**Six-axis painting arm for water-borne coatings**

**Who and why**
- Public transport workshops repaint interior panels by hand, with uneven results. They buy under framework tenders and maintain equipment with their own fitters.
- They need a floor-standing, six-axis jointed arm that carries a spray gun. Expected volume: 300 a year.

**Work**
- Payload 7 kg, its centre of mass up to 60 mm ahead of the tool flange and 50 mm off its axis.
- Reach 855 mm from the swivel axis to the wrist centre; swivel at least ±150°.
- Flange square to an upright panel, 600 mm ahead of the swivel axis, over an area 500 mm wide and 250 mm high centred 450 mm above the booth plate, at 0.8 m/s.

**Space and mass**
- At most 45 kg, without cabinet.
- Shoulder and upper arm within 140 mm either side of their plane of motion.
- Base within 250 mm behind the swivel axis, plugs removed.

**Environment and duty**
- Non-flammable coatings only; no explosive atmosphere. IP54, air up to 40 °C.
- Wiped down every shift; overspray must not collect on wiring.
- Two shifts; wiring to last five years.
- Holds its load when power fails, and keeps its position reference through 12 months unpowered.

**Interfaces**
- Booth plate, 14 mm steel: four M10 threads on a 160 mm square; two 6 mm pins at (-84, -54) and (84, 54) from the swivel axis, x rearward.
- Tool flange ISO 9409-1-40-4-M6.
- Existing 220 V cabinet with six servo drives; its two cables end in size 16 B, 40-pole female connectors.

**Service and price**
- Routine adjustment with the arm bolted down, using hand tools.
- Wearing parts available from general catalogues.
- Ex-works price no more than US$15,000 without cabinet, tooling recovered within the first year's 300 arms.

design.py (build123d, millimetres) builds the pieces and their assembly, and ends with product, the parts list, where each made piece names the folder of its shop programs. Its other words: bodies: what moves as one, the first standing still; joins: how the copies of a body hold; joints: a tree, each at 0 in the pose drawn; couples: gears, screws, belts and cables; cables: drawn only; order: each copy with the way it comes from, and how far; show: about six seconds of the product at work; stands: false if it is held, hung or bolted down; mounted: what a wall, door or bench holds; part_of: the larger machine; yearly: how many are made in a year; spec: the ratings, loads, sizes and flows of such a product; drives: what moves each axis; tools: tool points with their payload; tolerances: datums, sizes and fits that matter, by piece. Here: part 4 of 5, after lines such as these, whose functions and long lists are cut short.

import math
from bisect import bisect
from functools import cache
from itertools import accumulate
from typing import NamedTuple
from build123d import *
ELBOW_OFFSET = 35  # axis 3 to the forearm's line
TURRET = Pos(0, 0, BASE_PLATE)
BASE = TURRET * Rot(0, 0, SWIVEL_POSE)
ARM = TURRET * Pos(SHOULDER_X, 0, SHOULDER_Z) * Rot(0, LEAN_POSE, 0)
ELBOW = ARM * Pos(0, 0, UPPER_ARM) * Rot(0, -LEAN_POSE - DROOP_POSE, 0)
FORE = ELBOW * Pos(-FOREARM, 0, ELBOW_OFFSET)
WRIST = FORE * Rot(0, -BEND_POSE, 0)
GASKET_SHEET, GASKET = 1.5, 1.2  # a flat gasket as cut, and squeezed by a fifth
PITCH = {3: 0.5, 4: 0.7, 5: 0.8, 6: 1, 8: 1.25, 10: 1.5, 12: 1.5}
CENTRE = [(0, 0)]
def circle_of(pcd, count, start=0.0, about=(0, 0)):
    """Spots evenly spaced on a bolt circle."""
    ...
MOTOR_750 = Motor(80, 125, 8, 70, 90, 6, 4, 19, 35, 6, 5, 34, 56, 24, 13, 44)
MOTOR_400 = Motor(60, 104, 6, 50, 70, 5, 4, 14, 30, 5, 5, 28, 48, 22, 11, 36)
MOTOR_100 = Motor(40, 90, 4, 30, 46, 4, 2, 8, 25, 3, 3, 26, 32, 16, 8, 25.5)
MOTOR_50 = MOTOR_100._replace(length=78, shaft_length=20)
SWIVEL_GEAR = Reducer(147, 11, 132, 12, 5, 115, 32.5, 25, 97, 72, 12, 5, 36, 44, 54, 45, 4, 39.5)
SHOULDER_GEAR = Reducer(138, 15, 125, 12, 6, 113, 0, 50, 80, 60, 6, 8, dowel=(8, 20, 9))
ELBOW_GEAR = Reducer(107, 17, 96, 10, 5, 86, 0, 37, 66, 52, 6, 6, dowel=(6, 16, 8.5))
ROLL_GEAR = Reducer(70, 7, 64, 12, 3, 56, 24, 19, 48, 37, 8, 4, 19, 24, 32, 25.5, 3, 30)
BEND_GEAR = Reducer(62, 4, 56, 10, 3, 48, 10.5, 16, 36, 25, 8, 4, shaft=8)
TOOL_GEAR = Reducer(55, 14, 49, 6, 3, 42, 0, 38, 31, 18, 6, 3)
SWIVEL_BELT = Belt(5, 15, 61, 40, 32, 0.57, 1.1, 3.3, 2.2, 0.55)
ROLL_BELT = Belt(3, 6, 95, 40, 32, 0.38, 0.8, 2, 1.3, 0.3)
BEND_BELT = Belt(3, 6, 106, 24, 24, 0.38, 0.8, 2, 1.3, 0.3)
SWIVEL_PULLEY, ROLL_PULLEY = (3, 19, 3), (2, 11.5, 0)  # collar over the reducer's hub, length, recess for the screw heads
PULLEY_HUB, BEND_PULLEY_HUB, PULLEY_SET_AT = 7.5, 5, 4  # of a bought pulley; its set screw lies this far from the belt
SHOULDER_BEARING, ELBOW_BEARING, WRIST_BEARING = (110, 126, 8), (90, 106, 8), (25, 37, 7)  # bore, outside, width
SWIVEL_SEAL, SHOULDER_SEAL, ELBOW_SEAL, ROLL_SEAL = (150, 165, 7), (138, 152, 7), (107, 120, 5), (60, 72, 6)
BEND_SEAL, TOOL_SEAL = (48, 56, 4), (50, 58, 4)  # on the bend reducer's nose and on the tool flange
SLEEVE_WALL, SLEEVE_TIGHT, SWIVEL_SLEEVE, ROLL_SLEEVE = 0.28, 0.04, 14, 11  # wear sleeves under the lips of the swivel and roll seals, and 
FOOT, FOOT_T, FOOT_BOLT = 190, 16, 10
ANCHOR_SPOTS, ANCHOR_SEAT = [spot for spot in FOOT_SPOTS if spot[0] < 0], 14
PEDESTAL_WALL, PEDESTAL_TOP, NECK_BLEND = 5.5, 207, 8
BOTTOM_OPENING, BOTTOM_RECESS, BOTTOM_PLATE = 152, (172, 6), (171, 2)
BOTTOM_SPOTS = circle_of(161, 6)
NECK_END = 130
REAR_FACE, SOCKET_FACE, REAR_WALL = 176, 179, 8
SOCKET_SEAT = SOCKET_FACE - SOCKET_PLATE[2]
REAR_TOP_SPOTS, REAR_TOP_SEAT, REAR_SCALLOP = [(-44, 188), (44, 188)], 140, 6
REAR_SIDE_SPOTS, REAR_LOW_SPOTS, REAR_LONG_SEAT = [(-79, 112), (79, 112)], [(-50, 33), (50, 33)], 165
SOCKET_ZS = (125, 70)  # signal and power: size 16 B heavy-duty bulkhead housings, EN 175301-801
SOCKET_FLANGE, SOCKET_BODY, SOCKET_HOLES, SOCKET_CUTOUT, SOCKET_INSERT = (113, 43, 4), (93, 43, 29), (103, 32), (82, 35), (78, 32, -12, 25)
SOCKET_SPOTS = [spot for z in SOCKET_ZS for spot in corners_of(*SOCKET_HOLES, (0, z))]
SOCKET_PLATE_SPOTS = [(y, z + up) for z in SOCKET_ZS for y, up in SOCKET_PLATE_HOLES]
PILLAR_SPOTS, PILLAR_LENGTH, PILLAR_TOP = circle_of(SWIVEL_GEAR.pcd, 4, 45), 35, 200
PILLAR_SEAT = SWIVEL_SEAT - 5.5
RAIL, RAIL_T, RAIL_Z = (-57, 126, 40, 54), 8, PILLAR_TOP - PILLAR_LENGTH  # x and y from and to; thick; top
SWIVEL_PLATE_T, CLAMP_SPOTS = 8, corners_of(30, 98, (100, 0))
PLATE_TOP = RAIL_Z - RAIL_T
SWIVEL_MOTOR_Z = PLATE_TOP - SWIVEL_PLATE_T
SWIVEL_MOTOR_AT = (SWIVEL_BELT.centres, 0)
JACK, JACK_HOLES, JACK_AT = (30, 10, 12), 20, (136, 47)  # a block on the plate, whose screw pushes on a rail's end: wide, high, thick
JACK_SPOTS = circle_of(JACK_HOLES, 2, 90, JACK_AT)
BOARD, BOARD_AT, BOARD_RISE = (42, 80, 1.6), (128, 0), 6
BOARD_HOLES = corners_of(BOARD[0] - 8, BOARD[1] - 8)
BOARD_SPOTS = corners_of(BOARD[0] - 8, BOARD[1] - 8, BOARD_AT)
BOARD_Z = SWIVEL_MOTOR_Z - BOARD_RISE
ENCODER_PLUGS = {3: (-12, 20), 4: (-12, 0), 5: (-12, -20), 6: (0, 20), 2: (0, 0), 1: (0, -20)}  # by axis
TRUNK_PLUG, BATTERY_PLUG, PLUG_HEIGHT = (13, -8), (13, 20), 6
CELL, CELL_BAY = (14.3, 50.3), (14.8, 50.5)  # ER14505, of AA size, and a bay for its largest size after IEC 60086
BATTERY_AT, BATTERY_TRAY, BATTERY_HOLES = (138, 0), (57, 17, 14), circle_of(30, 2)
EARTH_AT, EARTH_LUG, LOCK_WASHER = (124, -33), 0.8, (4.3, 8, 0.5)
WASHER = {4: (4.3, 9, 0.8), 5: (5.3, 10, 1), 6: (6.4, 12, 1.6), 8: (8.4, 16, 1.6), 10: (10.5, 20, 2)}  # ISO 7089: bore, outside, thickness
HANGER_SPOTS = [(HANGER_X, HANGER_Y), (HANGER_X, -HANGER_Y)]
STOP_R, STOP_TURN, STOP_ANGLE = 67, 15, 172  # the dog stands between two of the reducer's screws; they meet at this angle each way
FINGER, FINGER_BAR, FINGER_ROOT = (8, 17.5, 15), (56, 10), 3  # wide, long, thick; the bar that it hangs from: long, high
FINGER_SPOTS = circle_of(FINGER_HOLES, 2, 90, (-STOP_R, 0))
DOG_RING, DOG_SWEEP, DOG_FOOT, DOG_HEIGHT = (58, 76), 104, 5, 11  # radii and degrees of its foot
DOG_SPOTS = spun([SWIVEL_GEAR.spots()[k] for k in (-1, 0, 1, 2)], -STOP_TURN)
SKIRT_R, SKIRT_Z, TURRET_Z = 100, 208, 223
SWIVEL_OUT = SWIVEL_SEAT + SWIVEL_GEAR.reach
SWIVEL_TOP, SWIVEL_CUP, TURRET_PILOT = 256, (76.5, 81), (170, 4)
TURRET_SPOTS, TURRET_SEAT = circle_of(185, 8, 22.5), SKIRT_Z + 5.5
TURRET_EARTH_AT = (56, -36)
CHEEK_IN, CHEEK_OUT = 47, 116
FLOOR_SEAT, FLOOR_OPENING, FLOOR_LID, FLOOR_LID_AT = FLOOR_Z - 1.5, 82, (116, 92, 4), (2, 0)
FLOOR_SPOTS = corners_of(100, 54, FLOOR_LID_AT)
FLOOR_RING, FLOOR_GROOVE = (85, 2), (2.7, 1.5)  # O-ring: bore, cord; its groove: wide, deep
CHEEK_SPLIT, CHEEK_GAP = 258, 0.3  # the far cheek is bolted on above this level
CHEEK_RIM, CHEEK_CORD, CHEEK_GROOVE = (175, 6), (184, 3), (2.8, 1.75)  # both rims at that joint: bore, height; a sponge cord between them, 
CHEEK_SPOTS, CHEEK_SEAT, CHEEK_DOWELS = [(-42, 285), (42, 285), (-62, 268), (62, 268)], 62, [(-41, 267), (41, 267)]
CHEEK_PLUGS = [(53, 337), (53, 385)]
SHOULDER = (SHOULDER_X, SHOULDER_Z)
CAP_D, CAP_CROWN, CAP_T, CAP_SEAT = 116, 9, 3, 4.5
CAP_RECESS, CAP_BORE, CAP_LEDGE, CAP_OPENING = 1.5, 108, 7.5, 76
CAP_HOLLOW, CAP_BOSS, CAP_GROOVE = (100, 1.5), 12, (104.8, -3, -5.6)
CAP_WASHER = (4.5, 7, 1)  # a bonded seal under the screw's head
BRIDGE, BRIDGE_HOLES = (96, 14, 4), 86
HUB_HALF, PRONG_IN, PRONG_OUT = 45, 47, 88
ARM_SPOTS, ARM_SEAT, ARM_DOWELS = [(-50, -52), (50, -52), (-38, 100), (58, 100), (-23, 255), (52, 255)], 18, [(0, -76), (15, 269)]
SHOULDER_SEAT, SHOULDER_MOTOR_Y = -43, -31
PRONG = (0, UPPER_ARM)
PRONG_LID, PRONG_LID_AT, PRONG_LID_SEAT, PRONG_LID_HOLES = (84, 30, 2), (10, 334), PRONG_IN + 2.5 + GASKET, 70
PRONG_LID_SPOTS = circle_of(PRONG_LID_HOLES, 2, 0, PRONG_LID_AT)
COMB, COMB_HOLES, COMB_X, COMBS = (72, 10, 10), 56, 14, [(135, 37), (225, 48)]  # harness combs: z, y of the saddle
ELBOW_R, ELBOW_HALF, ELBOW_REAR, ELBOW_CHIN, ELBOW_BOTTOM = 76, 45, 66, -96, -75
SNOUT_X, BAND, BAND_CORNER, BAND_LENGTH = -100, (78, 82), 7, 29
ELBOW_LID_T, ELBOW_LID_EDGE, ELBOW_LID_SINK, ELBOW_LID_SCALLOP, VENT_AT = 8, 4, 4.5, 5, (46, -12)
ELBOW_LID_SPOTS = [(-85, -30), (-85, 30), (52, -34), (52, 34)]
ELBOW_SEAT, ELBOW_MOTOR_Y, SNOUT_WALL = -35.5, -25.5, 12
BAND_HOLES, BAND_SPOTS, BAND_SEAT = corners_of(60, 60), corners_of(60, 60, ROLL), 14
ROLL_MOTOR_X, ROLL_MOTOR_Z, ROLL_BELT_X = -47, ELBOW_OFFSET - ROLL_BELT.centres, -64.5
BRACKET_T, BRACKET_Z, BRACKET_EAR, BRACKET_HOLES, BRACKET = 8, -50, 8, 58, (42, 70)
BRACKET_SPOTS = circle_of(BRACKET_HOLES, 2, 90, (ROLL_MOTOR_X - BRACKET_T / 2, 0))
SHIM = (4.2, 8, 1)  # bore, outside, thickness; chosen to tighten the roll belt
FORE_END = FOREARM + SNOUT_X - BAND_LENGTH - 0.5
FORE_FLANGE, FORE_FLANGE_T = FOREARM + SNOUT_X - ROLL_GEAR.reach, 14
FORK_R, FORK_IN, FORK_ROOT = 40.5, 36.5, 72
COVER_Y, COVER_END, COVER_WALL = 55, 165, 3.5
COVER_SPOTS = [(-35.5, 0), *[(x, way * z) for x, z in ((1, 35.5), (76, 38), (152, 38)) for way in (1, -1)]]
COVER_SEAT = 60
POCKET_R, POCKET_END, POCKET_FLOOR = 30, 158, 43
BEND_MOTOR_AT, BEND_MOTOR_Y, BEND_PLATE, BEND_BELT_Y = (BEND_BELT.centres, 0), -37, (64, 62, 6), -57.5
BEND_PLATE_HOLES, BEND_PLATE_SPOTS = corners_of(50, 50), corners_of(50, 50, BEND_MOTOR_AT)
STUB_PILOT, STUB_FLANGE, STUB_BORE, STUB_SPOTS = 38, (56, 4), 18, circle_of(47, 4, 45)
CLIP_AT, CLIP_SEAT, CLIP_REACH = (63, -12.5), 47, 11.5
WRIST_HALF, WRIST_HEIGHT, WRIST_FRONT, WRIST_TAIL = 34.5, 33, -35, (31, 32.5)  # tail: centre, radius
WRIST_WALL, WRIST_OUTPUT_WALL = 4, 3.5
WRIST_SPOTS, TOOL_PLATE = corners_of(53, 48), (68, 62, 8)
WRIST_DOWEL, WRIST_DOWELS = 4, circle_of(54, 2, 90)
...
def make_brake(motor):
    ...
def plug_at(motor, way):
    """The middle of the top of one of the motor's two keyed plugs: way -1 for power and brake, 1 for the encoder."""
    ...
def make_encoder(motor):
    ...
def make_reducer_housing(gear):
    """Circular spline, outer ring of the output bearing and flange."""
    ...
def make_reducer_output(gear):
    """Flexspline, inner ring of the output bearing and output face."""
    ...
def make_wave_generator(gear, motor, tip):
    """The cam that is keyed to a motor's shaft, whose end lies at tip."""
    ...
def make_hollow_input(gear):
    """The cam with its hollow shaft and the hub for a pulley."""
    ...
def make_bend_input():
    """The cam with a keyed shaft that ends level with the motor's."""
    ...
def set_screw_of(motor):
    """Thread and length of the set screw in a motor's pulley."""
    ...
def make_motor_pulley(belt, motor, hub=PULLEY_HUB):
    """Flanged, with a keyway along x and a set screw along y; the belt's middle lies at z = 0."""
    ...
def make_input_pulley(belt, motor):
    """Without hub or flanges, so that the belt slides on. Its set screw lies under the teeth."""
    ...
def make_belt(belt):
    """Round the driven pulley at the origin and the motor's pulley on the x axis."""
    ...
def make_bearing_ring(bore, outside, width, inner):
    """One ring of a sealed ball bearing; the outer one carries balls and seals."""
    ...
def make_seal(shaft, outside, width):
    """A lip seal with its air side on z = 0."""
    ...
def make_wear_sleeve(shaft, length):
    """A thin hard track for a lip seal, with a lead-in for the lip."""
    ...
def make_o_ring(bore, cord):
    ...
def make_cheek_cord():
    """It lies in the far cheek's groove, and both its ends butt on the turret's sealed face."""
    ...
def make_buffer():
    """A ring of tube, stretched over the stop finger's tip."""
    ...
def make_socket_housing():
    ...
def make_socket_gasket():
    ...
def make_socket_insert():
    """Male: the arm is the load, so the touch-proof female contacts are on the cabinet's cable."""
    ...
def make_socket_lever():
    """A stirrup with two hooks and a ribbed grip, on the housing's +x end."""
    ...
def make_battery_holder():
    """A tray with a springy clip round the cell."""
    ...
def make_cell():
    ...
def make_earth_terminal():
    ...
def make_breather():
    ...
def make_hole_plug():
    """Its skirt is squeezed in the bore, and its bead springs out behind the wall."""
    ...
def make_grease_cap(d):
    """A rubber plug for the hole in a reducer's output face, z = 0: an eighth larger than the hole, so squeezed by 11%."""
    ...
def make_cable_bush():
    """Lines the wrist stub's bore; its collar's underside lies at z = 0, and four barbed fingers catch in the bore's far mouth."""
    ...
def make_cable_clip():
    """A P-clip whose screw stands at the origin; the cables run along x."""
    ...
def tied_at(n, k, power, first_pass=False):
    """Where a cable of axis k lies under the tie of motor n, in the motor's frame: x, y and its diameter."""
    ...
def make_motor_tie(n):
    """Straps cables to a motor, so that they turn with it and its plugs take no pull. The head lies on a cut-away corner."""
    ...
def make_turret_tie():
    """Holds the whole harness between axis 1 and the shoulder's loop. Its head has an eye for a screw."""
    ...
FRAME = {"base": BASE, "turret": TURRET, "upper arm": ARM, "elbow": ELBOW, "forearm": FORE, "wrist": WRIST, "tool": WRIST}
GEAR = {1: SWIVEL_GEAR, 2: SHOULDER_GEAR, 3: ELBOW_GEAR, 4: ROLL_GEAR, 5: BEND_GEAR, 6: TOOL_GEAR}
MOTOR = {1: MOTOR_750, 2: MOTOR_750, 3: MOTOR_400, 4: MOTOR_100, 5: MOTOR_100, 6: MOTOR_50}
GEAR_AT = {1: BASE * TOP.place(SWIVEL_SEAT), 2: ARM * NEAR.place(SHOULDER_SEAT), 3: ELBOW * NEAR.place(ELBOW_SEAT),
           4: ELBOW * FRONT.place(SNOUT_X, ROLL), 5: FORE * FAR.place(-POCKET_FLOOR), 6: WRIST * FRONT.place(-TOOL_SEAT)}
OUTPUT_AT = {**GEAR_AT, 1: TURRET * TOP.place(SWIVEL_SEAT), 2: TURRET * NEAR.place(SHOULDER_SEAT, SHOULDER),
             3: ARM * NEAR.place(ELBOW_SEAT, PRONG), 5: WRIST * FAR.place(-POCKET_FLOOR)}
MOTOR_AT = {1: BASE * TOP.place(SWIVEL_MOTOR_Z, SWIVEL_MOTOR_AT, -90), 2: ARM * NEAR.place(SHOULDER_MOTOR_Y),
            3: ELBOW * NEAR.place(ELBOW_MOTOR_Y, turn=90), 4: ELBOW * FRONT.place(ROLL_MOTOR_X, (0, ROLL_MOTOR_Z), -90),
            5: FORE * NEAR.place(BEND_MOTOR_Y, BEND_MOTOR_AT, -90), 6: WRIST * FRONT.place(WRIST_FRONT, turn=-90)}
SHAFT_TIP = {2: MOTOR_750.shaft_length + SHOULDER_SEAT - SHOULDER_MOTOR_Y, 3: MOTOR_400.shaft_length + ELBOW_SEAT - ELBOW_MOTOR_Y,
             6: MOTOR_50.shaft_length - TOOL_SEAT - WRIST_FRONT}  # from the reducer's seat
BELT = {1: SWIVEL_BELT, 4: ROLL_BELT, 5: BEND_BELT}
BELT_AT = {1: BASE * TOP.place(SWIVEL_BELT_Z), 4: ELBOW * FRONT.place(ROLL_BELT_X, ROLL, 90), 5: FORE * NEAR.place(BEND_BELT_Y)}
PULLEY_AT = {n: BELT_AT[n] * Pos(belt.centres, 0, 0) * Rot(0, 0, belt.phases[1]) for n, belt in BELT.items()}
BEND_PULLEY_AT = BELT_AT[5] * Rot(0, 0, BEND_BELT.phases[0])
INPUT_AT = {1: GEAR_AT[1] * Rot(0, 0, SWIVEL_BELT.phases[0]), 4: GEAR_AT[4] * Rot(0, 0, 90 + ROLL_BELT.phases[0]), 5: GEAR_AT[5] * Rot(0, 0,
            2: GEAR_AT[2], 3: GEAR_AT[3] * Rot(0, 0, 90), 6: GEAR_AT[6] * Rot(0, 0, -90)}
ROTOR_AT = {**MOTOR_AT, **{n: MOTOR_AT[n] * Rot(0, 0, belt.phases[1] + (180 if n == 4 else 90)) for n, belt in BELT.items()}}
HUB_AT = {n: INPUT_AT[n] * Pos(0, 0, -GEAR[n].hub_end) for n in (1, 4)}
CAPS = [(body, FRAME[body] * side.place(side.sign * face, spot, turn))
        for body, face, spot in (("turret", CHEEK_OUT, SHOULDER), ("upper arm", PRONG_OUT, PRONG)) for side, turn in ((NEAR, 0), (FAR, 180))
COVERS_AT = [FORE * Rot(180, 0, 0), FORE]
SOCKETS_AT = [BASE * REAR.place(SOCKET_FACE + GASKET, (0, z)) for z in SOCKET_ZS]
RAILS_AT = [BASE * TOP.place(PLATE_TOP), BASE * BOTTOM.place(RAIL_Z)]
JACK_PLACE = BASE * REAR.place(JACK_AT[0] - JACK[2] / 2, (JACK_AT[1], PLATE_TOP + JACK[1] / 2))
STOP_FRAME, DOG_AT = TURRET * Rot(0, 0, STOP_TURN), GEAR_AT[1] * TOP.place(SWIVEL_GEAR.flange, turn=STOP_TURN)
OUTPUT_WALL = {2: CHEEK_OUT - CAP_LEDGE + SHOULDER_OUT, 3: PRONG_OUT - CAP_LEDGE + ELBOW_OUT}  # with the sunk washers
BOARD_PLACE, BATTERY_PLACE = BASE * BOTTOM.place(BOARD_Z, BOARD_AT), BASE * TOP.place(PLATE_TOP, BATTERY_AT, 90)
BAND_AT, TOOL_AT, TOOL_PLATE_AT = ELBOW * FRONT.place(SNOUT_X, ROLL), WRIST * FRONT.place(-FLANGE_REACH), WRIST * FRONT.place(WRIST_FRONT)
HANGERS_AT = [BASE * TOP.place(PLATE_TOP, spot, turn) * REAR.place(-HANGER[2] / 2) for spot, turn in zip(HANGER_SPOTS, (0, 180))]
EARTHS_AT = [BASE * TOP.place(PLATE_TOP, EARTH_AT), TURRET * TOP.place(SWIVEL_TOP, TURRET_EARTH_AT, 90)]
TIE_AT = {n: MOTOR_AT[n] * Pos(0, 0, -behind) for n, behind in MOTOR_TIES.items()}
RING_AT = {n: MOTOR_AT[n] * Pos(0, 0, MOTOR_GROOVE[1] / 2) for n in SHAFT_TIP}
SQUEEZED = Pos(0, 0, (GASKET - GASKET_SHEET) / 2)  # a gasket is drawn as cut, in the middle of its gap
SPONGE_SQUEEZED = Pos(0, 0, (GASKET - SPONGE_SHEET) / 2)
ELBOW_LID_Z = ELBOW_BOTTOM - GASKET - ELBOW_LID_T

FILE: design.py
SHOULDER_BEARING_AT, ELBOW_BEARING_AT, WRIST_BEARING_AT = ARM * NEAR.place(HUB_HALF), ELBOW * NEAR.place(ELBOW_HALF), WRIST * NEAR.place(WRIST_HALF)


class Screws(NamedTuple):
    """Screws of one size whose heads bear at one level."""
    size: str
    body: str
    frame: Location
    side: Side
    level: float
    spots: list

    def places(self):
        return [self.frame * self.side.place(self.level, spot) for spot in self.spots]


def cap_screws(m, length, *where):
    return Screws(f"ISO4762 M{m}x{length}", *where)


def button_screws(m, length, *where):
    return Screws(f"ISO7380 M{m}x{length}", *where)


def housing_screws(n, length, body):
    gear = GEAR[n]
    return cap_screws(gear.screw, length, body, GEAR_AT[n], *((BOTTOM, -gear.flange) if n == 5 else (TOP, gear.flange)), gear.spots()[3:-1] if n == 1 else gear.spots())


def output_screws(n, length, body, wall):
    return cap_screws(GEAR[n].output_screw, length, body, OUTPUT_AT[n], TOP, GEAR[n].reach + wall, GEAR[n].output_spots())


def output_washers(n):
    gear = GEAR[n]
    return [OUTPUT_AT[n] * BOTTOM.place(gear.reach + OUTPUT_WALL[n], spot) for spot in gear.output_spots()]


def output_dowels(n):
    gear = GEAR[n]
    return [OUTPUT_AT[n] * TOP.place(gear.reach - gear.dowel[2], spot) for spot in gear.dowel_spots()]


def motor_screws(n, length, body):
    return cap_screws(MOTOR[n].screw, length, body, MOTOR_AT[n], BOTTOM, -MOTOR[n].flange, MOTOR[n].spots())


def end_screw(n, length, body):
    return cap_screws(MOTOR[n].end_screw, length, body, INPUT_AT[n], TOP, SHAFT_TIP[n] + 2, CENTRE)


def set_screw(n, body, pulley, in_hub=True):
    m, length = set_screw_of(MOTOR[n])
    return Screws(f"ISO4026 M{m}x{length}", body, pulley, FAR, MOTOR[n].shaft / 2 + length, [(0, -BELT[n].width / 2 - PULLEY_SET_AT if in_hub else 0)])


# Cap screws are class 12.9, the others 10.9. All go in with medium threadlocker, which also seals the threads that are tapped through a wall.
SCREWS = {
    # 14 deep in the base plate. The installer adds two hexagon bolts ISO 4017 M10 x 30 at the rear, where a spanner reaches under the neck.
    "anchors": button_screws(FOOT_BOLT, 30, "base", BASE, TOP, ANCHOR_SEAT + WASHER[FOOT_BOLT][2], ANCHOR_SPOTS),
    "pillars": cap_screws(5, 25, "base", BASE, TOP, PILLAR_SEAT, PILLAR_SPOTS),
    "rails": cap_screws(5, 16, "base", BASE, BOTTOM, PLATE_TOP, PILLAR_SPOTS),
    "swivel plate": Screws("ISO4017 M5x16", "base", BASE, BOTTOM, SWIVEL_MOTOR_Z - WASHER[5][2], CLAMP_SPOTS),
    "jack block": cap_screws(4, 16, "base", BASE, TOP, PLATE_TOP + JACK[1], JACK_SPOTS),
    "jack": cap_screws(5, 20, "base", BASE, REAR, RAIL[1] + 20, [(JACK_AT[1], PLATE_TOP + JACK[1] / 2)]),
    "hangers": button_screws(4, 20, "base", BASE, TOP, RAIL_Z, HANGER_SPOTS),
    "board": cap_screws(3, 6, "base", BOARD_PLACE, TOP, BOARD[2], BOARD_HOLES),
    "battery": Screws("ISO10642 M3x8", "base", BATTERY_PLACE, TOP, 2, BATTERY_HOLES),
    **{f"earth {k}": cap_screws(4, 8, body, at, TOP, EARTH_LUG + LOCK_WASHER[2], CENTRE) for k, (body, at) in enumerate(zip(("base", "turret"), EARTHS_AT), 1)},
    "bottom plate": button_screws(4, 8, "base", BASE, BOTTOM, BOTTOM_RECESS[1] - GASKET - BOTTOM_PLATE[1], BOTTOM_SPOTS),
    "socket plates": button_screws(3, 8, "base", BASE, REAR, SOCKET_FACE, SOCKET_PLATE_SPOTS),
    "sockets": cap_screws(4, 12, "base", BASE, REAR, SOCKET_FACE + GASKET + SOCKET_FLANGE[2], SOCKET_SPOTS),
    "rear cover top": cap_screws(5, 20, "base", BASE, REAR, REAR_TOP_SEAT, REAR_TOP_SPOTS),
    "rear cover": cap_screws(5, 45, "base", BASE, REAR, REAR_LONG_SEAT, REAR_SIDE_SPOTS + REAR_LOW_SPOTS),
    "housing 1": housing_screws(1, 20, "base"), "output 1": output_screws(1, 16, "turret", SWIVEL_TOP - SWIVEL_OUT), "motor 1": motor_screws(1, 16, "base"),
    "stop dog": Screws("ISO10642 M5x25", "base", DOG_AT, TOP, DOG_FOOT, DOG_SPOTS),
    "stop finger": cap_screws(8, 20, "turret", STOP_FRAME, TOP, SWIVEL_TOP + FINGER_BAR[1], FINGER_SPOTS),
    "turret tie": button_screws(4, 8, "turret", TURRET, TOP, SWIVEL_TOP + 2, [TURRET_TIE_AT]),
    "pulley 1": cap_screws(4, 20, "swivel input", HUB_AT[1], BOTTOM, SWIVEL_PULLEY[2] - SWIVEL_PULLEY[1], SWIVEL_GEAR.hub_spots()),
    "set 1": set_screw(1, "swivel rotor", PULLEY_AT[1]),
    "turret": cap_screws(5, 20, "turret", TURRET, BOTTOM, TURRET_SEAT, TURRET_SPOTS),
    "floor lid": button_screws(4, 10, "turret", TURRET, TOP, FLOOR_SEAT + FLOOR_LID[2], FLOOR_SPOTS),
    "far cheek": cap_screws(6, 25, "turret", TURRET, FAR, CHEEK_SEAT, CHEEK_SPOTS),
    "cheek plugs": Screws("ISO4026 M8x5", "turret", TURRET, NEAR, CHEEK_IN, CHEEK_PLUGS),
    "housing 2": housing_screws(2, 25, "upper arm"), "output 2": output_screws(2, 25, "turret", OUTPUT_WALL[2]),
    "motor 2": motor_screws(2, 16, "upper arm"), "end 2": end_screw(2, 12, "shoulder rotor"),
    "arm halves": cap_screws(6, 30, "upper arm", ARM, FAR, ARM_SEAT, ARM_SPOTS),
    **{f"comb {k}": cap_screws(4, 16, "upper arm", ARM, NEAR, y - COMB[1], circle_of(COMB_HOLES, 2, 0, (COMB_X, z))) for k, (z, y) in enumerate(COMBS, 1)},
    "prong lid": button_screws(3, 8, "upper arm", ARM, NEAR, PRONG_LID_SEAT - GASKET - PRONG_LID[2], PRONG_LID_SPOTS),
    "housing 3": housing_screws(3, 25, "elbow"), "output 3": output_screws(3, 16, "upper arm", OUTPUT_WALL[3]),
    "motor 3": motor_screws(3, 12, "elbow"), "end 3": end_screw(3, 12, "elbow rotor"),

    "housing 4": housing_screws(4, 12, "elbow"), "output 4": output_screws(4, 20, "forearm", FORE_FLANGE_T), "motor 4": motor_screws(4, 10, "elbow"),
    "pulley 4": cap_screws(3, 16, "roll input", HUB_AT[4], BOTTOM, -ROLL_PULLEY[1], ROLL_GEAR.hub_spots()),
    "set 4": set_screw(4, "roll rotor", PULLEY_AT[4]),
    "bracket": cap_screws(4, 16, "elbow", ELBOW, BOTTOM, BRACKET_Z - SHIM[2] - BRACKET_EAR, BRACKET_SPOTS),
    "elbow lid": button_screws(4, 12, "elbow", ELBOW, BOTTOM, ELBOW_LID_Z + ELBOW_LID_SINK, ELBOW_LID_SPOTS),
    "band": cap_screws(4, 20, "elbow", BAND_AT, TOP, BAND_SEAT, BAND_HOLES),
    "housing 5": housing_screws(5, 10, "forearm"), "motor 5": motor_screws(5, 10, "forearm"),
    "output 5": button_screws(4, 10, "wrist", OUTPUT_AT[5], TOP, BEND_GEAR.reach + WRIST_OUTPUT_WALL, BEND_GEAR.output_spots()),
    "set 5": set_screw(5, "bend rotor", PULLEY_AT[5]), "set 5 input": set_screw(5, "bend input", BEND_PULLEY_AT, False),
    "bend plate": cap_screws(4, 12, "forearm", FORE, NEAR, BEND_MOTOR_Y - BEND_PLATE[2] - WASHER[4][2], BEND_PLATE_SPOTS),
    "stub": cap_screws(3, 10, "forearm", FORE, FAR, POCKET_FLOOR + STUB_FLANGE[1], STUB_SPOTS),
    "clip": button_screws(4, 6, "forearm", FORE, FAR, CLIP_SEAT + 2, [CLIP_AT]),
    **{f"wrist cover {k}": cap_screws(3, 10, "forearm", at, FAR, COVER_SEAT, COVER_SPOTS) for k, at in enumerate(COVERS_AT, 1)},
    "housing 6": housing_screws(6, 20, "wrist"), "output 6": output_screws(6, 8, "tool", FLANGE_WEB),
    "motor 6": motor_screws(6, 10, "wrist"), "end 6": end_screw(6, 8, "tool rotor"),
    "tool block": cap_screws(4, 40, "wrist", TOOL_PLATE_AT, TOP, TOOL_PLATE[2] + TOOL_BLOCK_GRIP, WRIST_SPOTS),
    **{f"bridge {k}": button_screws(4, 10, body, at, TOP, BRIDGE[2] - CAP_LEDGE, circle_of(BRIDGE_HOLES, 2)) for k, (body, at) in enumerate(CAPS, 1)},
    **{f"round cover {k}": cap_screws(4, 12, body, at, TOP, CAP_SEAT, CENTRE) for k, (body, at) in enumerate(CAPS, 1)}}
SCREW_KINDS = {"ISO4762": "Cap screw", "ISO7380": "Button screw", "ISO10642": "Countersunk screw", "ISO4026": "Set screw", "ISO4017": "Hexagon screw"}


def screw_places(size):
    return [place for screws in SCREWS.values() if screws.size == size for place in screws.places()]


def screw_name(size):
    return f"{SCREW_KINDS[size.split()[0]]} {size.split()[1]}"


def screw_copies(key):
    """The names of one set's copies."""
    keys, size = list(SCREWS), SCREWS[key].size
    before = sum(len(SCREWS[k].spots) for k in keys[:keys.index(key)] if SCREWS[k].size == size)
    return [f"{screw_name(size)}-{before + k + 1}" for k in range(len(SCREWS[key].spots))]


if __name__ == "__main__":
    round_cover, bridge, o_ring, wrist_gasket, comb = make_round_cover(), make_bridge(), make_o_ring(CAP_BORE - 4, 2), make_wrist_gasket(), make_harness_comb()
    assembly = Compound(children=[
        BASE * make_pedestal(),  # Pedestal-1
        BASE * make_rear_cover(),  # Rear cover-1
        BASE * FRONT.place(NECK_END + GASKET) * SQUEEZED * make_rear_gasket(),  # Rear gasket-1
        *[BASE * REAR.place(SOCKET_SEAT, (0, z)) * make_socket_plate() for z in SOCKET_ZS],  # Socket plate
        BASE * TOP.place(BOTTOM_RECESS[1] - GASKET) * SPONGE_SQUEEZED * make_bottom_gasket(),  # Bottom gasket-1
        BASE * TOP.place(BOTTOM_RECESS[1] - GASKET - BOTTOM_PLATE[1]) * make_bottom_plate(),  # Bottom plate-1
        BASE * TOP.place(SWIVEL_MOTOR_Z) * make_swivel_plate(),  # Swivel motor plate-1
        *[at * make_rail() for at in RAILS_AT],  # Swivel motor rail
        JACK_PLACE * make_jack_block(),  # Jack block-1
        HANGERS_AT[0] * make_hanger(True),  # Motor cable hanger-1
        HANGERS_AT[1] * make_hanger(False),  # Encoder cable hanger-1
        BOARD_PLACE * make_battery_board(),  # Encoder board-1
        HUB_AT[1] * make_swivel_pulley(),  # Swivel pulley-1
        STOP_FRAME * make_swivel_flange(),  # Swivel flange-1
        STOP_FRAME * REAR.place(-STOP_R - FINGER[2] / 2, (0, SWIVEL_TOP)) * make_stop_finger(),  # Stop finger-1
        DOG_AT * make_stop_dog(),  # Stop dog-1
        TURRET * TOP.place(SWIVEL_OUT) * make_swivel_tube(),  # Swivel cable tube-1
        TURRET * make_turret(),  # Turret-1
        TURRET * make_far_cheek(),  # Far cheek-1
        TURRET * FAR.place(stub_end(SHOULDER_BEARING, HUB_HALF), SHOULDER) * make_liner(SHOULDER_BEARING),  # Shoulder liner-1
        ARM * FAR.place(stub_end(ELBOW_BEARING, ELBOW_HALF), PRONG) * make_liner(ELBOW_BEARING),  # Elbow liner-1
        TURRET * TOP.place(FLOOR_SEAT) * make_floor_lid(),  # Floor lid-1
        *[at * round_cover for _, at in CAPS],  # Round cover
        *[at * Pos(0, 0, -CAP_LEDGE) * bridge for _, at in CAPS],  # Cover bridge
        ARM * make_near_arm(),  # Near arm half-1
        ARM * make_far_arm(),  # Far arm half-1
        ARM * NEAR.place(PRONG_LID_SEAT, PRONG_LID_AT) * SPONGE_SQUEEZED * make_prong_gasket(),  # Prong gasket-1
        ARM * NEAR.place(PRONG_LID_SEAT - GASKET, PRONG_LID_AT) * make_prong_lid(),  # Prong lid-1
        *[ARM * Pos(COMB_X, y, z - COMB[2] / 2) * comb for z, y in COMBS],  # Harness comb
        ELBOW * make_elbow_housing(),  # Elbow housing-1
        ELBOW * BOTTOM.place(ELBOW_BOTTOM) * SQUEEZED * make_elbow_gasket(),  # Elbow gasket-1
        ELBOW * TOP.place(ELBOW_LID_Z) * make_elbow_lid(),  # Elbow lid-1
        ELBOW * FRONT.place(ROLL_MOTOR_X, (0, ROLL_MOTOR_Z)) * make_roll_bracket(),  # Roll motor bracket-1
        HUB_AT[4] * make_roll_pulley(),  # Roll pulley-1
        BAND_AT * make_band(),  # Band-1
        FORE * make_forearm(),  # Forearm-1
        FORE * FRONT.place(FORE_FLANGE) * make_roll_tube(),  # Roll cable tube-1
        *[at * make_wrist_cover() for at in COVERS_AT],  # Wrist cover
        *[at * NEAR.place(COVER_Y + GASKET) * SQUEEZED * wrist_gasket for at in COVERS_AT],  # Wrist gasket
        FORE * NEAR.place(BEND_MOTOR_Y, BEND_MOTOR_AT) * make_bend_plate(),  # Bend motor plate-1
        FORE * FAR.place(POCKET_FLOOR) * make_wrist_stub(),  # Wrist stub-1
        WRIST * make_wrist_body(),  # Wrist body-1
        TOOL_PLATE_AT * make_tool_plate(),  # Tool motor plate-1
        TOOL_AT * Pos(0, 0, -FLANGE_T) * make_tool_flange(),  # Tool flange-1
        TOOL_PLATE_AT * Pos(0, 0, TOOL_PLATE[2]) * make_tool_block(),  # Tool block-1
        *[MOTOR_AT[n] * make_stator(MOTOR_750) for n in (1, 2)],  # Motor 750 W stator
        *[ROTOR_AT[n] * make_rotor(MOTOR_750) for n in (1, 2)],  # Motor 750 W rotor
        *[MOTOR_AT[n] * make_brake(MOTOR_750) for n in (1, 2)],  # Motor 750 W brake
        *[MOTOR_AT[n] * make_encoder(MOTOR_750) for n in (1, 2)],  # Motor 750 W encoder
        MOTOR_AT[3] * make_stator(MOTOR_400),  # Motor 400 W stator-1
        ROTOR_AT[3] * make_rotor(MOTOR_400),  # Motor 400 W rotor-1
        MOTOR_AT[3] * make_brake(MOTOR_400),  # Motor 400 W brake-1
        MOTOR_AT[3] * make_encoder(MOTOR_400),  # Motor 400 W encoder-1
        *[MOTOR_AT[n] * make_stator(MOTOR_100) for n in (4, 5)],  # Motor 100 W stator
        *[ROTOR_AT[n] * make_rotor(MOTOR_100) for n in (4, 5)],  # Motor 100 W rotor
        *[MOTOR_AT[n] * make_brake(MOTOR_100) for n in (4, 5)],  # Motor 100 W brake
        *[MOTOR_AT[n] * make_encoder(MOTOR_100) for n in (4, 5)],  # Motor 100 W encoder
        MOTOR_AT[6] * make_stator(MOTOR_50),  # Motor 50 W stator-1
        ROTOR_AT[6] * make_rotor(MOTOR_50),  # Motor 50 W rotor-1
        MOTOR_AT[6] * make_brake(MOTOR_50),  # Motor 50 W brake-1
        MOTOR_AT[6] * make_encoder(MOTOR_50),  # Motor 50 W encoder-1
        GEAR_AT[1] * make_reducer_housing(SWIVEL_GEAR),  # Swivel reducer housing-1
        OUTPUT_AT[1] * make_reducer_output(SWIVEL_GEAR),  # Swivel reducer output-1
        INPUT_AT[1] * make_hollow_input(SWIVEL_GEAR),  # Swivel reducer wave generator-1
        GEAR_AT[2] * make_reducer_housing(SHOULDER_GEAR),  # Shoulder reducer housing-1
        OUTPUT_AT[2] * make_reducer_output(SHOULDER_GEAR),  # Shoulder reducer output-1
        INPUT_AT[2] * make_wave_generator(SHOULDER_GEAR, MOTOR[2], SHAFT_TIP[2]),  # Shoulder reducer wave generator-1
        GEAR_AT[3] * make_reducer_housing(ELBOW_GEAR),  # Elbow reducer housing-1
        OUTPUT_AT[3] * make_reducer_output(ELBOW_GEAR),  # Elbow reducer output-1
        INPUT_AT[3] * make_wave_generator(ELBOW_GEAR, MOTOR[3], SHAFT_TIP[3]),  # Elbow reducer wave generator-1
        GEAR_AT[4] * make_reducer_housing(ROLL_GEAR),  # Roll reducer housing-1
        OUTPUT_AT[4] * make_reducer_output(ROLL_GEAR),  # Roll reducer output-1
        INPUT_AT[4] * make_hollow_input(ROLL_GEAR),  # Roll reducer wave generator-1
        GEAR_AT[5] * make_reducer_housing(BEND_GEAR),  # Bend reducer housing-1
        OUTPUT_AT[5] * make_reducer_output(BEND_GEAR),  # Bend reducer output-1
        INPUT_AT[5] * make_bend_input(),  # Bend reducer wave generator-1
        GEAR_AT[6] * make_reducer_housing(TOOL_GEAR),  # Tool reducer housing-1
        OUTPUT_AT[6] * make_reducer_output(TOOL_GEAR),  # Tool reducer output-1
        INPUT_AT[6] * make_wave_generator(TOOL_GEAR, MOTOR[6], SHAFT_TIP[6]),  # Tool reducer wave generator-1
        PULLEY_AT[1] * make_motor_pulley(SWIVEL_BELT, MOTOR_750),  # Swivel motor pulley-1
        PULLEY_AT[4] * make_motor_pulley(ROLL_BELT, MOTOR_100),  # Roll motor pulley-1
        PULLEY_AT[5] * make_motor_pulley(BEND_BELT, MOTOR_100, BEND_PULLEY_HUB),  # Bend pulley-1
        BEND_PULLEY_AT * make_input_pulley(BEND_BELT, MOTOR_100),  # Bend input pulley-1
        BELT_AT[1] * make_belt(SWIVEL_BELT),  # Swivel belt-1
        BELT_AT[4] * make_belt(ROLL_BELT),  # Roll belt-1
        BELT_AT[5] * make_belt(BEND_BELT),  # Bend belt-1
        SHOULDER_BEARING_AT * make_bearing_ring(*SHOULDER_BEARING, True),  # Shoulder bearing inner ring-1
        SHOULDER_BEARING_AT * make_bearing_ring(*SHOULDER_BEARING, False),  # Shoulder bearing outer ring-1
        ELBOW_BEARING_AT * make_bearing_ring(*ELBOW_BEARING, True),  # Elbow bearing inner ring-1
        ELBOW_BEARING_AT * make_bearing_ring(*ELBOW_BEARING, False),  # Elbow bearing outer ring-1
        WRIST_BEARING_AT * make_bearing_ring(*WRIST_BEARING, True),  # Wrist bearing inner ring-1
        WRIST_BEARING_AT * make_bearing_ring(*WRIST_BEARING, False),  # Wrist bearing outer ring-1
        TURRET * TOP.place(SKIRT_Z + 0.5) * make_seal(*SWIVEL_SEAL),  # Swivel seal-1
        TURRET * NEAR.place(-CHEEK_IN - 0.5, SHOULDER) * make_seal(*SHOULDER_SEAL),  # Shoulder seal-1
        ARM * NEAR.place(-PRONG_IN - 0.5, PRONG) * make_seal(*ELBOW_SEAL),  # Elbow seal-1
        BAND_AT * BOTTOM.place(BAND_LENGTH - 0.5) * make_seal(*ROLL_SEAL),  # Roll seal-1
        WRIST * NEAR.place(BEND_SEAL[2] - WRIST_HALF) * make_seal(*BEND_SEAL),  # Bend seal-1
        TOOL_PLATE_AT * BOTTOM.place(TOOL_PLATE[2] + WELL_FLOOR - 0.5) * make_seal(*TOOL_SEAL),  # Tool seal-1
        BASE * TOP.place(PEDESTAL_TOP) * make_wear_sleeve(SWIVEL_SEAL[0], SWIVEL_SLEEVE),  # Swivel wear sleeve-1
        FORE * REAR.place(FORE_END) * make_wear_sleeve(ROLL_SEAL[0], ROLL_SLEEVE),  # Roll wear sleeve-1
        TURRET * TOP.place(FLOOR_SEAT + FLOOR_GROOVE[1] / 2) * make_o_ring(*FLOOR_RING),  # Floor O-ring-1
        RING_AT[2] * make_o_ring(*MOTOR_750.ring),  # Shoulder motor O-ring-1
        RING_AT[3] * make_o_ring(*MOTOR_400.ring),  # Elbow motor O-ring-1
        RING_AT[6] * make_o_ring(*MOTOR_50.ring),  # Tool motor O-ring-1
        TURRET * TOP.place(CHEEK_SPLIT + (CHEEK_GAP + CHEEK_GROOVE[1]) / 2) * make_cheek_cord(),  # Cheek sealing cord-1
        *[at * Pos(0, 0, sum(CAP_GROOVE[1:]) / 2) * o_ring for _, at in CAPS],  # Cover O-ring
        *[at * Pos(0, 0, CAP_SEAT - CAP_WASHER[2]) * make_washer(*CAP_WASHER) for _, at in CAPS],  # Sealing washer
        *[OUTPUT_AT[n] * Pos(0, 0, GEAR[n].reach) * make_grease_cap(GEAR[n].middle) for n in (2, 3)],  # Large grease cap
        OUTPUT_AT[6] * Pos(0, 0, TOOL_GEAR.reach) * make_grease_cap(TOOL_GEAR.middle),  # Small grease cap-1
        *[at * Pos(0, 0, -GASKET) * SQUEEZED * make_socket_gasket() for at in SOCKETS_AT],  # Socket gasket
        *[at * make_socket_housing() for at in SOCKETS_AT],  # Socket housing
        *[at * make_socket_insert() for at in SOCKETS_AT],  # Socket insert
        *[at * Rot(0, 0, turn) * make_socket_lever() for at in SOCKETS_AT for turn in (0, 180)],  # Socket lever
        BATTERY_PLACE * make_battery_holder(),  # Battery holder-1
        BATTERY_PLACE * REAR.place(-REAR.sign * CELL[1] / 2, (0, 2 + CELL[0] / 2)) * make_cell(),  # Cell-1
        *[at * make_earth_terminal() for at in EARTHS_AT],  # Earth terminal
        *[at * Pos(0, 0, EARTH_LUG) * make_washer(*LOCK_WASHER) for at in EARTHS_AT],  # Lock washer
        *[BASE * BOTTOM.place(SWIVEL_MOTOR_Z, spot) * make_washer(*WASHER[5]) for spot in CLAMP_SPOTS],  # Swivel plate washer
        *[at * make_washer(*WASHER[8]) for at in output_washers(2)],  # Shoulder washer
        *[at * make_washer(*WASHER[6]) for at in output_washers(3)],  # Elbow washer
        *[FORE * NEAR.place(BEND_MOTOR_Y - BEND_PLATE[2], spot) * make_washer(*WASHER[4]) for spot in BEND_PLATE_SPOTS],  # Bend plate washer
        *[BASE * TOP.place(PILLAR_TOP, spot) * make_pillar() for spot in PILLAR_SPOTS],  # Pillar
        *[BASE * BOTTOM.place(SWIVEL_MOTOR_Z, spot) * make_standoff() for spot in BOARD_SPOTS],  # Standoff
        ELBOW * BOTTOM.place(ELBOW_LID_Z, VENT_AT) * make_breather(),  # Breather-1
        FORE * FRONT.place(FORK_ROOT) * make_hole_plug(),  # Hole plug-1
        FORE * FAR.place(CLIP_SEAT, CLIP_AT, 180) * make_cable_clip(),  # Cable clip-1
        TURRET * TOP.place(SWIVEL_TOP, TURRET_TIE_AT) * make_turret_tie(),  # Turret cable tie-1
        TIE_AT[2] * make_motor_tie(2),  # Shoulder cable tie-1
        TIE_AT[3] * make_motor_tie(3),  # Elbow cable tie-1
        *[TIE_AT[n] * make_motor_tie(5) for n in (5, 6)],  # Wrist cable tie
        STOP_FRAME * TOP.place(SWIVEL_TOP - FINGER[1], (-STOP_R, 0)) * make_buffer(),  # Stop buffer-1
        FORE * FAR.place(POCKET_FLOOR + STUB_FLANGE[1]) * make_cable_bush(),  # Cable bush-1
        *[ELBOW * BOTTOM.place(BRACKET_Z, spot) * make_washer(*SHIM) for spot in BRACKET_SPOTS],  # Shim
        *[BASE * TOP.place(ANCHOR_SEAT, spot) * make_washer(*WASHER[FOOT_BOLT]) for spot in ANCHOR_SPOTS],  # Anchor washer
        *[TURRET * FAR.place(CHEEK_IN - 9, spot) * make_dowel(16) for spot in CHEEK_DOWELS],  # Cheek dowel
        *[ARM * FAR.place(-9, spot) * make_dowel(16) for spot in ARM_DOWELS],  # Arm dowel
        *[at * make_dowel(SHOULDER_GEAR.dowel[1], SHOULDER_GEAR.dowel[0]) for at in output_dowels(2)],  # Shoulder dowel
        *[at * make_dowel(ELBOW_GEAR.dowel[1], ELBOW_GEAR.dowel[0]) for at in output_dowels(3)],  # Elbow dowel
        *[TOOL_PLATE_AT * TOP.place(-6.5, spot) * make_dowel(10, WRIST_DOWEL) for spot in WRIST_DOWELS],  # Wrist dowel
        *[at * make_screw("ISO10642 M3x8") for at in screw_places("ISO10642 M3x8")],  # Countersunk screw M3x8
        *[at * make_screw("ISO10642 M5x25") for at in screw_places("ISO10642 M5x25")],  # Countersunk screw M5x25
        *[at * make_screw("ISO4017 M5x16") for at in screw_places("ISO4017 M5x16")],  # Hexagon screw M5x16
        *[at * make_screw("ISO4026 M3x4") for at in screw_places("ISO4026 M3x4")],  # Set screw M3x4
        *[at * make_screw("ISO4026 M4x8") for at in screw_places("ISO4026 M4x8")],  # Set screw M4x8
        *[at * make_screw("ISO4026 M8x5") for at in screw_places("ISO4026 M8x5")],  # Set screw M8x5
        *[at * make_screw("ISO4762 M3x6") for at in screw_places("ISO4762 M3x6")],  # Cap screw M3x6
        *[at * make_screw("ISO4762 M3x8") for at in screw_places("ISO4762 M3x8")],  # Cap screw M3x8
        *[at * make_screw("ISO4762 M3x10") for at in screw_places("ISO4762 M3x10")],  # Cap screw M3x10
        *[at * make_screw("ISO4762 M3x12") for at in screw_places("ISO4762 M3x12")],  # Cap screw M3x12
        *[at * make_screw("ISO4762 M3x16") for at in screw_places("ISO4762 M3x16")],  # Cap screw M3x16
        *[at * make_screw("ISO4762 M3x20") for at in screw_places("ISO4762 M3x20")],  # Cap screw M3x20
        *[at * make_screw("ISO4762 M4x8") for at in screw_places("ISO4762 M4x8")],  # Cap screw M4x8
        *[at * make_screw("ISO4762 M4x10") for at in screw_places("ISO4762 M4x10")],  # Cap screw M4x10
        *[at * make_screw("ISO4762 M4x12") for at in screw_places("ISO4762 M4x12")],  # Cap screw M4x12
        *[at * make_screw("ISO4762 M4x16") for at in screw_places("ISO4762 M4x16")],  # Cap screw M4x16
        *[at * make_screw("ISO4762 M4x20") for at in screw_places("ISO4762 M4x20")],  # Cap screw M4x20
        *[at * make_screw("ISO4762 M4x40") for at in screw_places("ISO4762 M4x40")],  # Cap screw M4x40
        *[at * make_screw("ISO4762 M5x12") for at in screw_places("ISO4762 M5x12")],  # Cap screw M5x12
        *[at * make_screw("ISO4762 M5x16") for at in screw_places("ISO4762 M5x16")],  # Cap screw M5x16
        *[at * make_screw("ISO4762 M5x20") for at in screw_places("ISO4762 M5x20")],  # Cap screw M5x20
        *[at * make_screw("ISO4762 M5x25") for at in screw_places("ISO4762 M5x25")],  # Cap screw M5x25
        *[at * make_screw("ISO4762 M5x45") for at in screw_places("ISO4762 M5x45")],  # Cap screw M5x45
        *[at * make_screw("ISO4762 M6x16") for at in screw_places("ISO4762 M6x16")],  # Cap screw M6x16
        *[at * make_screw("ISO4762 M6x25") for at in screw_places("ISO4762 M6x25")],  # Cap screw M6x25
        *[at * make_screw("ISO4762 M6x30") for at in screw_places("ISO4762 M6x30")],  # Cap screw M6x30
        *[at * make_screw("ISO4762 M8x20") for at in screw_places("ISO4762 M8x20")],  # Cap screw M8x20
        *[at * make_screw("ISO4762 M8x25") for at in screw_places("ISO4762 M8x25")],  # Cap screw M8x25
        *[at * make_screw("ISO7380 M3x8") for at in screw_places("ISO7380 M3x8")],  # Button screw M3x8

        *[at * make_screw("ISO7380 M4x6") for at in screw_places("ISO7380 M4x6")],  # Button screw M4x6
        *[at * make_screw("ISO7380 M4x8") for at in screw_places("ISO7380 M4x8")],  # Button screw M4x8
        *[at * make_screw("ISO7380 M4x10") for at in screw_places("ISO7380 M4x10")],  # Button screw M4x10
        *[at * make_screw("ISO7380 M4x12") for at in screw_places("ISO7380 M4x12")],  # Button screw M4x12
        *[at * make_screw("ISO7380 M4x20") for at in screw_places("ISO7380 M4x20")],  # Button screw M4x20
        *[at * make_screw("ISO7380 M10x30") for at in screw_places("ISO7380 M10x30")],  # Button screw M10x30
    ])


# ================================================================ the product's description
def point(frame, *local):
    return [round(v, 3) for v in (frame * Pos(*local)).position]


def way(frame, side):
    return [round(v, 5) for v in (frame * Pos(side.way)).position - frame.position]


# ---------------------------------------------------------------- harness
def cable(d, finish, corners):
    """A cable through corners (body, point), with bends of a little over three diameters' radius."""
    spots = [Vector(*at) for _, at in corners]
    ways = [(b - a).normalized() for a, b in zip(spots, spots[1:])]
    through = [(corners[0][0], spots[0], ways[0])]
    for (body, _), spot, before, after in zip(corners[1:], spots[1:], ways, ways[1:]):
        turn = before.get_angle(after)
        lead = max(3.2 * d * math.tan(math.radians(turn) / 2), 1)
        through += [(body, spot - before * lead, before), (body, spot + after * lead, after)] if turn > 0.3 else [(body, spot, after)]
    through.append((corners[-1][0], spots[-1], ways[-1]))
    return {"d": d, "finish": finish, "through": [[body, [round(v, 2) for v in at], [round(v, 3) for v in along]] for body, at, along in through]}


def on(body, *spots):
    return [(body, point(FRAME[body], *spot)) for spot in spots]


def into_plug(n, body, power, along, run):
    """The last two corners of a cable that comes to its motor's plug from a direction."""
    end = plug_at(MOTOR[n], -1 if power else 1)
    return [(body, point(MOTOR_AT[n], at)) for at in (end + Vector(along) * run, end)]


def tied_leads(n, body, power, out):
    """The end of a cable of motor 2 or 3: in under the motor's tie, round the motor inside the link, and back under the tie to its plug."""
    (behind, arch), (x, y, d), (u, v, _) = ARCHES[n][power], tied_at(n, n, power, True), tied_at(n, n, power)
    plug = plug_at(MOTOR[n], 1).Z + MOTOR[n].plug / 2
    spots = [(x, y, -out), *[(*spot, -behind) for spot in ((x, y), *arch)], (u, v, 4 - MOTOR_TIES[n]), (u, v, plug + 6), (u, v - 1, plug)]
    return [(body, point(MOTOR_AT[n], *spot)) for spot in spots]


def board_plug(spot, out=0):
    return "base", point(BOARD_PLACE, *spot, BOARD[2] + PLUG_HEIGHT + out)


INSERT_BACK = SOCKET_FACE + GASKET + SOCKET_INSERT[2]
POWER_PINS = {2: (-6, 77), 6: (3, 77), 5: (12, 77), 4: (21, 77), 3: (29, 77), 1: (29, 64)}  # y, z on the lower socket
SERVICE_PLANES = {2: 150.4, 6: 145.2, 5: 140.8, 4: 136.4, 3: 131.2, 1: 124}  # x of each motor cable's service loop behind the rear cover
SERVICE_LOOP = (-44, 41)  # y and z at which these loops turn
ELBOW_LANES = {4: 0, 5: 4.3, 6: 8.6, 3: 13.7}  # outward from the far prong's inner wall
SHOULDER_LOOP = [[(56, 326), (-47, 309)], [(51, 309), (39, 343)]]  # x, z of their loops' corners in the far cheek


def route(n, power):
    """The corners of one axis's motor cable (power) or encoder cable. Motor cables keep to the rear, encoder cables to the front."""
    d, rear = (POWER_D[n], 1) if power else (SIGNAL_D, -1)
    plug = (BOARD_AT[0] + ENCODER_PLUGS[n][0], -ENCODER_PLUGS[n][1])
    plane, (pin_y, pin_z), (turn_y, turn_z) = SERVICE_PLANES[n], POWER_PINS[n], SERVICE_LOOP
    path = on("base", (INSERT_BACK, pin_y, pin_z), (plane, pin_y, pin_z), (plane, turn_y, POWER_PINS[2][1])) if power else [board_plug(ENCODER_PLUGS[n])]
    if n == 1:
        path += on("base", (plane, turn_y, 36)) if power else on("base", (*plug, 124), (plug[0], plug[1], 100), (118, 8, 76), (118, -7, 56))
        return path + into_plug(1, "base", power, (0, 1, 0), run=plane - SWIVEL_MOTOR_AT[0] - MOTOR_750.plug_top if power else 12)

    # through a hanger beside the swivel motor and up axis 1: they twist all the way from the hanger to the turret's tie
    x, y, level = 0.4 + 2.5 * rear, TUBE_LANES[n], HANGER_LEVELS[list(TUBE_LANES)[::rear].index(n)]
    path += on("base", (plane, turn_y, turn_z), (plane, HANGER_LANE, turn_z), (plane, HANGER_LANE, level)) if power else on("base", (*plug, level), (plug[0], -HANGER_LANE, level))
    path += on("base", (x, HANGER_LANE * rear, level), (x, y, level))
    rise, out = CHEEK_SPLIT + 20.3 - y - 1.5 * rear, CHEEK_IN + 23.5 + y
    path += on("turret", (x, y, rise), (x, out, rise))

    # a loop in the far cheek gives the length that the shoulder's range draws
    path += on("turret", *[(u, out, v) for u, v in SHOULDER_LOOP[power]])
    if n == 2:
        return path + tied_leads(2, "upper arm", power, out - SHOULDER_MOTOR_Y)

    # through the shoulder's hollow stub, tied under the motor, then round it and up the far arm half
    gap, row, inner = (MOTOR_750.frame + d) / 2, tied_at(2, n, power)[0], y + 25.7
    lane = COMB_X + (POWER_LANES if power else SIGNAL_LANES)[n]
    lead = 7 * d + 12 if power else 22
    path += on("upper arm", (row + 0.2 * lead * power, out, -gap - lead), (row, out, -gap), (row, inner, -gap), (rear * gap, inner, -gap), (rear * gap, inner, 44))
    path += on("upper arm", (lane, inner, 86), *[(lane, saddle - d / 2, z + dz) for z, saddle in COMBS for dz in (-18, 18)])

    # a bow in the far prong; it swells as the elbow opens
    out = PRONG_IN + 10.5 + ELBOW_LANES[n]
    path += on("upper arm", (lane, out, 312), (lane - 14, out, 362), (48 + 4.5 * rear, out, 383 - 2 * rear))
    if n == 3:
        return path + (on("elbow", (52, out, 2)) if power else []) + tied_leads(3, "elbow", power, out - ELBOW_MOTOR_Y)

    # through the elbow's hollow stub, tied behind the motor
    gap, row, lead = (MOTOR_400.frame + d) / 2, ELBOW_ROW[n][power], 27.5 if power else 21.2
    path += on("elbow", (gap + d / 4 + 0.65 * lead, out, row - 0.76 * lead), (gap + d / 4, out, row), (gap, ELBOW_MOTOR_Y + MOTOR_TIES[3], row))
    if n == 4 and power:
        return path + on("elbow", (gap, 26, row), (55, 23, -28), (54, 21, ROLL_MOTOR_Z - 4.5), (39, 21, ROLL_MOTOR_Z - 4.5))
    if n == 4:
        return path + on("elbow", (gap, 19, row), (35, 19, ROLL_MOTOR_Z + MOTOR_100.plug + 0.5))

    # over the motor and along axis 4: they twist all the way from the elbow's tie to the forearm's tie or clip
    y, z, inner = 2.15 if n == 6 else -2.15, 0.15 + 2.05 * rear, (4.2 if n == 6 else -4.2) + 2.1 * rear
    path += on("elbow", (gap, inner, row), (gap, inner, ELBOW_OFFSET + z), (10, inner, ELBOW_OFFSET + z), (-30, y, ELBOW_OFFSET + z))
    flat = (MOTOR[n].frame + d) / 2
    if n == 5:
        x = BEND_MOTOR_AT[0] + flat
        return path + on("forearm", (230, y, z), (x, y, 4.5 * rear), (x, BEND_MOTOR_Y - plug_at(MOTOR[n], 1).Z - MOTOR[n].plug / 2, 4.5 * rear))

    # a detour round the bend motor gives the length to plug and tie the tool motor outside the wrist
    clip, low, lane, r = CLIP_SEAT + 5.5 - 2 * rear, CLIP_AT[1] - CLIP_REACH, WRIST_LANES[power], WRIST_LOOP
    path += on("forearm", (245, y, z), (205, y - 3.5 * rear + 2, z - 19), (165, -19 - 2.2 * rear, -25), (88 - 2 * rear, -19 - 2.2 * rear, -25), (88 - 2 * rear, clip, low), (50, clip, low))

    # from the clip they lie loose, once round axis 5 and back to its bush: 0.39 m to the tool motor's tie take the 120 degrees, 310 to the metre
    bend = [(u, lane, v) for u, v in circle_of(2 * r / math.cos(math.pi / 12), 12, 15)[8:2:-1]]
    path += on("forearm", (30, lane, -r), *bend, (WRIST_LOOP_END, lane, r), (WRIST_LOOP_END, lane, 0), (2 * rear, lane, 0))
    return path + on("wrist", (1.2 * rear, flat, -1.6 * rear), (31, flat, -4.5 * rear))


# Each cable is a bundle of loose, fine-stranded ETFE cores in a greased braided sleeve: the cores slide on each other, so they bear a twist that a jacketed cable would not.
#   Every earth core is 0.75 mm2 or more, 0.05 ohm to the wrist. The motors' plugs are screwed on, and their shells clamp the sleeve.
#   All that ends on the sockets has a service loop: the rear cover draws back 150 mm, clear of the cell and the board.
# Supply: the cabinet's six 220 V servo drives, its 24 V brake rail and 5 V encoder rail end at the two sockets, which are coded so that their plugs can't be swapped.
#   The cabinet holds the mains fuses; its stop buttons cut the drives and drop the brakes.
# Lower socket, 10 A a contact: each motor's U, V, W and earth and its brake pair (24 V, 0.25 to 0.5 A) run in one black cable to the motor's power plug.
#   Rated current, and the drive's limit at the joint's peak torque: 750 W 4.7 and 9 A; 400 W 2.8 and 5.5 A; 100 and 50 W 1.1 and 3.3 A.
#   Each motor's earth core bonds the link that carries it; the pedestal and the turret have a green and yellow wire and a screw of their own.
# Upper socket: 5 V, 0.75 A and six RS-485 pairs go by a ribbon to the encoder board, and from it in one grey cable to each encoder,
#   with 3.6 V, 0.2 mA from one lithium cell, which keeps the turn counts while the power is off. The board has a resettable fuse in each of the two rails.
CABLES = [*[cable(POWER_D[n], "black rubber", route(n, True)) for n in range(1, 7)],
          *[cable(SIGNAL_D, "grey plastic", route(n, False)) for n in range(1, 7)],
          cable(1.5, "grey plastic", [board_plug(TRUNK_PLUG), *on("base", (141, 8, 114), (141, -62, 114), (152, -62, 114), (152, 8, 114), (INSERT_BACK, 8, 114))]),
          cable(2, "red plastic", [*on("base", (BATTERY_AT[0], -BATTERY_TRAY[0] / 2, PLATE_TOP + 9), (BATTERY_AT[0], -54, PLATE_TOP + 9),
                                       (BATTERY_AT[0], -54, BOARD_Z - BOARD[2] - PLUG_HEIGHT - 12)),
                                   board_plug(BATTERY_PLUG, 12), board_plug(BATTERY_PLUG)]),
          cable(EARTH_D, "green plastic", on("base", (EARTH_AT[0] + 18, EARTH_AT[1], PLATE_TOP + 2.5), (158, EARTH_AT[1], PLATE_TOP + 2.5), (160, EARTH_AT[1], 100),
                                             (160, 62, 100), (160, 62, 83), (160, 37, 83), (INSERT_BACK, 37, 83))),
          cable(EARTH_D, "green plastic", [*on("base", (INSERT_BACK, 37, 68), (159.5, 37, 68), (159.5, 37, 50), (159.5, -30, 50), (159.5, -30, 32), (159.5, 24, 32), (122, 24, 32),
                                               (104, 48, 56), (9, 46, 60), (9, 0, 60), (9, 0, 120)),
                                           *on("turret", (9, 0, SWIVEL_TOP + 16), (TURRET_EARTH_AT[0], 18, SWIVEL_TOP + 10),
                                               (TURRET_EARTH_AT[0], -4, SWIVEL_TOP + 2.5), (TURRET_EARTH_AT[0], TURRET_EARTH_AT[1] + 18, SWIVEL_TOP + 2.5))])]

# ---------------------------------------------------------------- pieces
AXES = {1: "swivel", 2: "shoulder", 3: "elbow", 4: "roll", 5: "bend", 6: "tool"}
WHITE, CAST, BAR, SHEET, RUBBER = "#f1eef0 paint", "aluminium A356", "aluminium 6061-T6", "aluminium 5052-H32", "rubber FKM"
MADE = {
    **dict.fromkeys(["Pedestal", "Rear cover", "Turret", "Far cheek", "Near arm half", "Far arm half", "Elbow housing", "Forearm", "Wrist cover", "Wrist body"], (CAST, WHITE)),
    **dict.fromkeys(["Swivel flange", "Round cover", "Floor lid", "Elbow lid", "Tool motor plate", "Tool block"], (BAR, WHITE)),
    **dict.fromkeys(["Swivel motor plate", "Swivel motor rail", "Jack block", "Roll motor bracket", "Bend motor plate"], (BAR, "aluminium")),
    **dict.fromkeys(["Swivel pulley", "Roll pulley"], (BAR, "grey anodised aluminium")),
    **dict.fromkeys(["Bottom plate", "Prong lid", "Socket plate"], (SHEET, WHITE)),
    **dict.fromkeys(["Rear gasket", "Elbow gasket", "Wrist gasket"], (RUBBER, "grey rubber")),
    **dict.fromkeys(["Bottom gasket", "Prong gasket"], ("foam", "grey rubber")),  # closed-cell CR sponge, ASTM D1056 2C2
    **dict.fromkeys(["Swivel cable tube", "Roll cable tube", "Shoulder liner", "Elbow liner", "Harness comb", "Motor cable hanger", "Encoder cable hanger"], ("acetal (POM)", "white plastic")),
    **dict.fromkeys(["Wrist stub", "Tool flange"], ("stainless steel 303", "stainless steel")),
    "Stop finger": ("alloy steel 42CrMo4", "blackened steel"), "Stop dog": ("steel C45", "blackened steel"),
    "Band": (BAR, "#17171b paint"), "Cover bridge": ("mild steel S235", "zinc steel"), "Encoder board": ("FR4", "green plastic")}


def threads(spots, m, face, depth, male=False):
    """Threads along z in a bought piece."""
    return [{"male": male, "d": m, "pitch": PITCH[m], "from": [round(x, 3), round(y, 3), face], "to": [round(x, 3), round(y, 3), face + depth]} for x, y in spots]


def unit(name, material, finish, grams, **more):
    return {"bought": name, "material": material, "finish": finish, "grams": grams, **more}


MOTOR_NAME = {1: "750 W", 2: "750 W", 3: "400 W", 4: "100 W", 5: "100 W", 6: "50 W"}
MOTOR_DATA = {"750 W": (2.39, 2900), "400 W": (1.27, 1600), "100 W": (0.32, 640), "50 W": (0.16, 530)}  # rated N m, grams
GEAR_DATA = {  # ratio, rated N m, grams of housing, output and wave generator
    1: ("hollow shaft unit size 32", 100, 137, (3150, 500, 710)), 2: ("high-torque cup unit size 32", 120, 178, (2080, 660, 460)),
    3: ("cup unit size 25", 100, 67, (880, 365, 255)), 4: ("flat unit size 20 with hollow input shaft", 80, 24, (430, 95, 115)),
    5: ("flat unit size 17 with input shaft", 100, 16, (330, 105, 28)), 6: ("compact cup unit size 14", 80, 7.8, (270, 95, 32))}


def motor_copies(n):
    """Stator, rotor, brake and encoder of an axis's motor."""
    return [f"Motor {MOTOR_NAME[n]} {part}-{1 + (n in (2, 5))}" for part in ("stator", "rotor", "brake", "encoder")]


def gear_copies(n):
    """Housing, output and wave generator of an axis's reducer."""
    return [f"{AXES[n].capitalize()} reducer {part}-1" for part in ("housing", "output", "wave generator")]
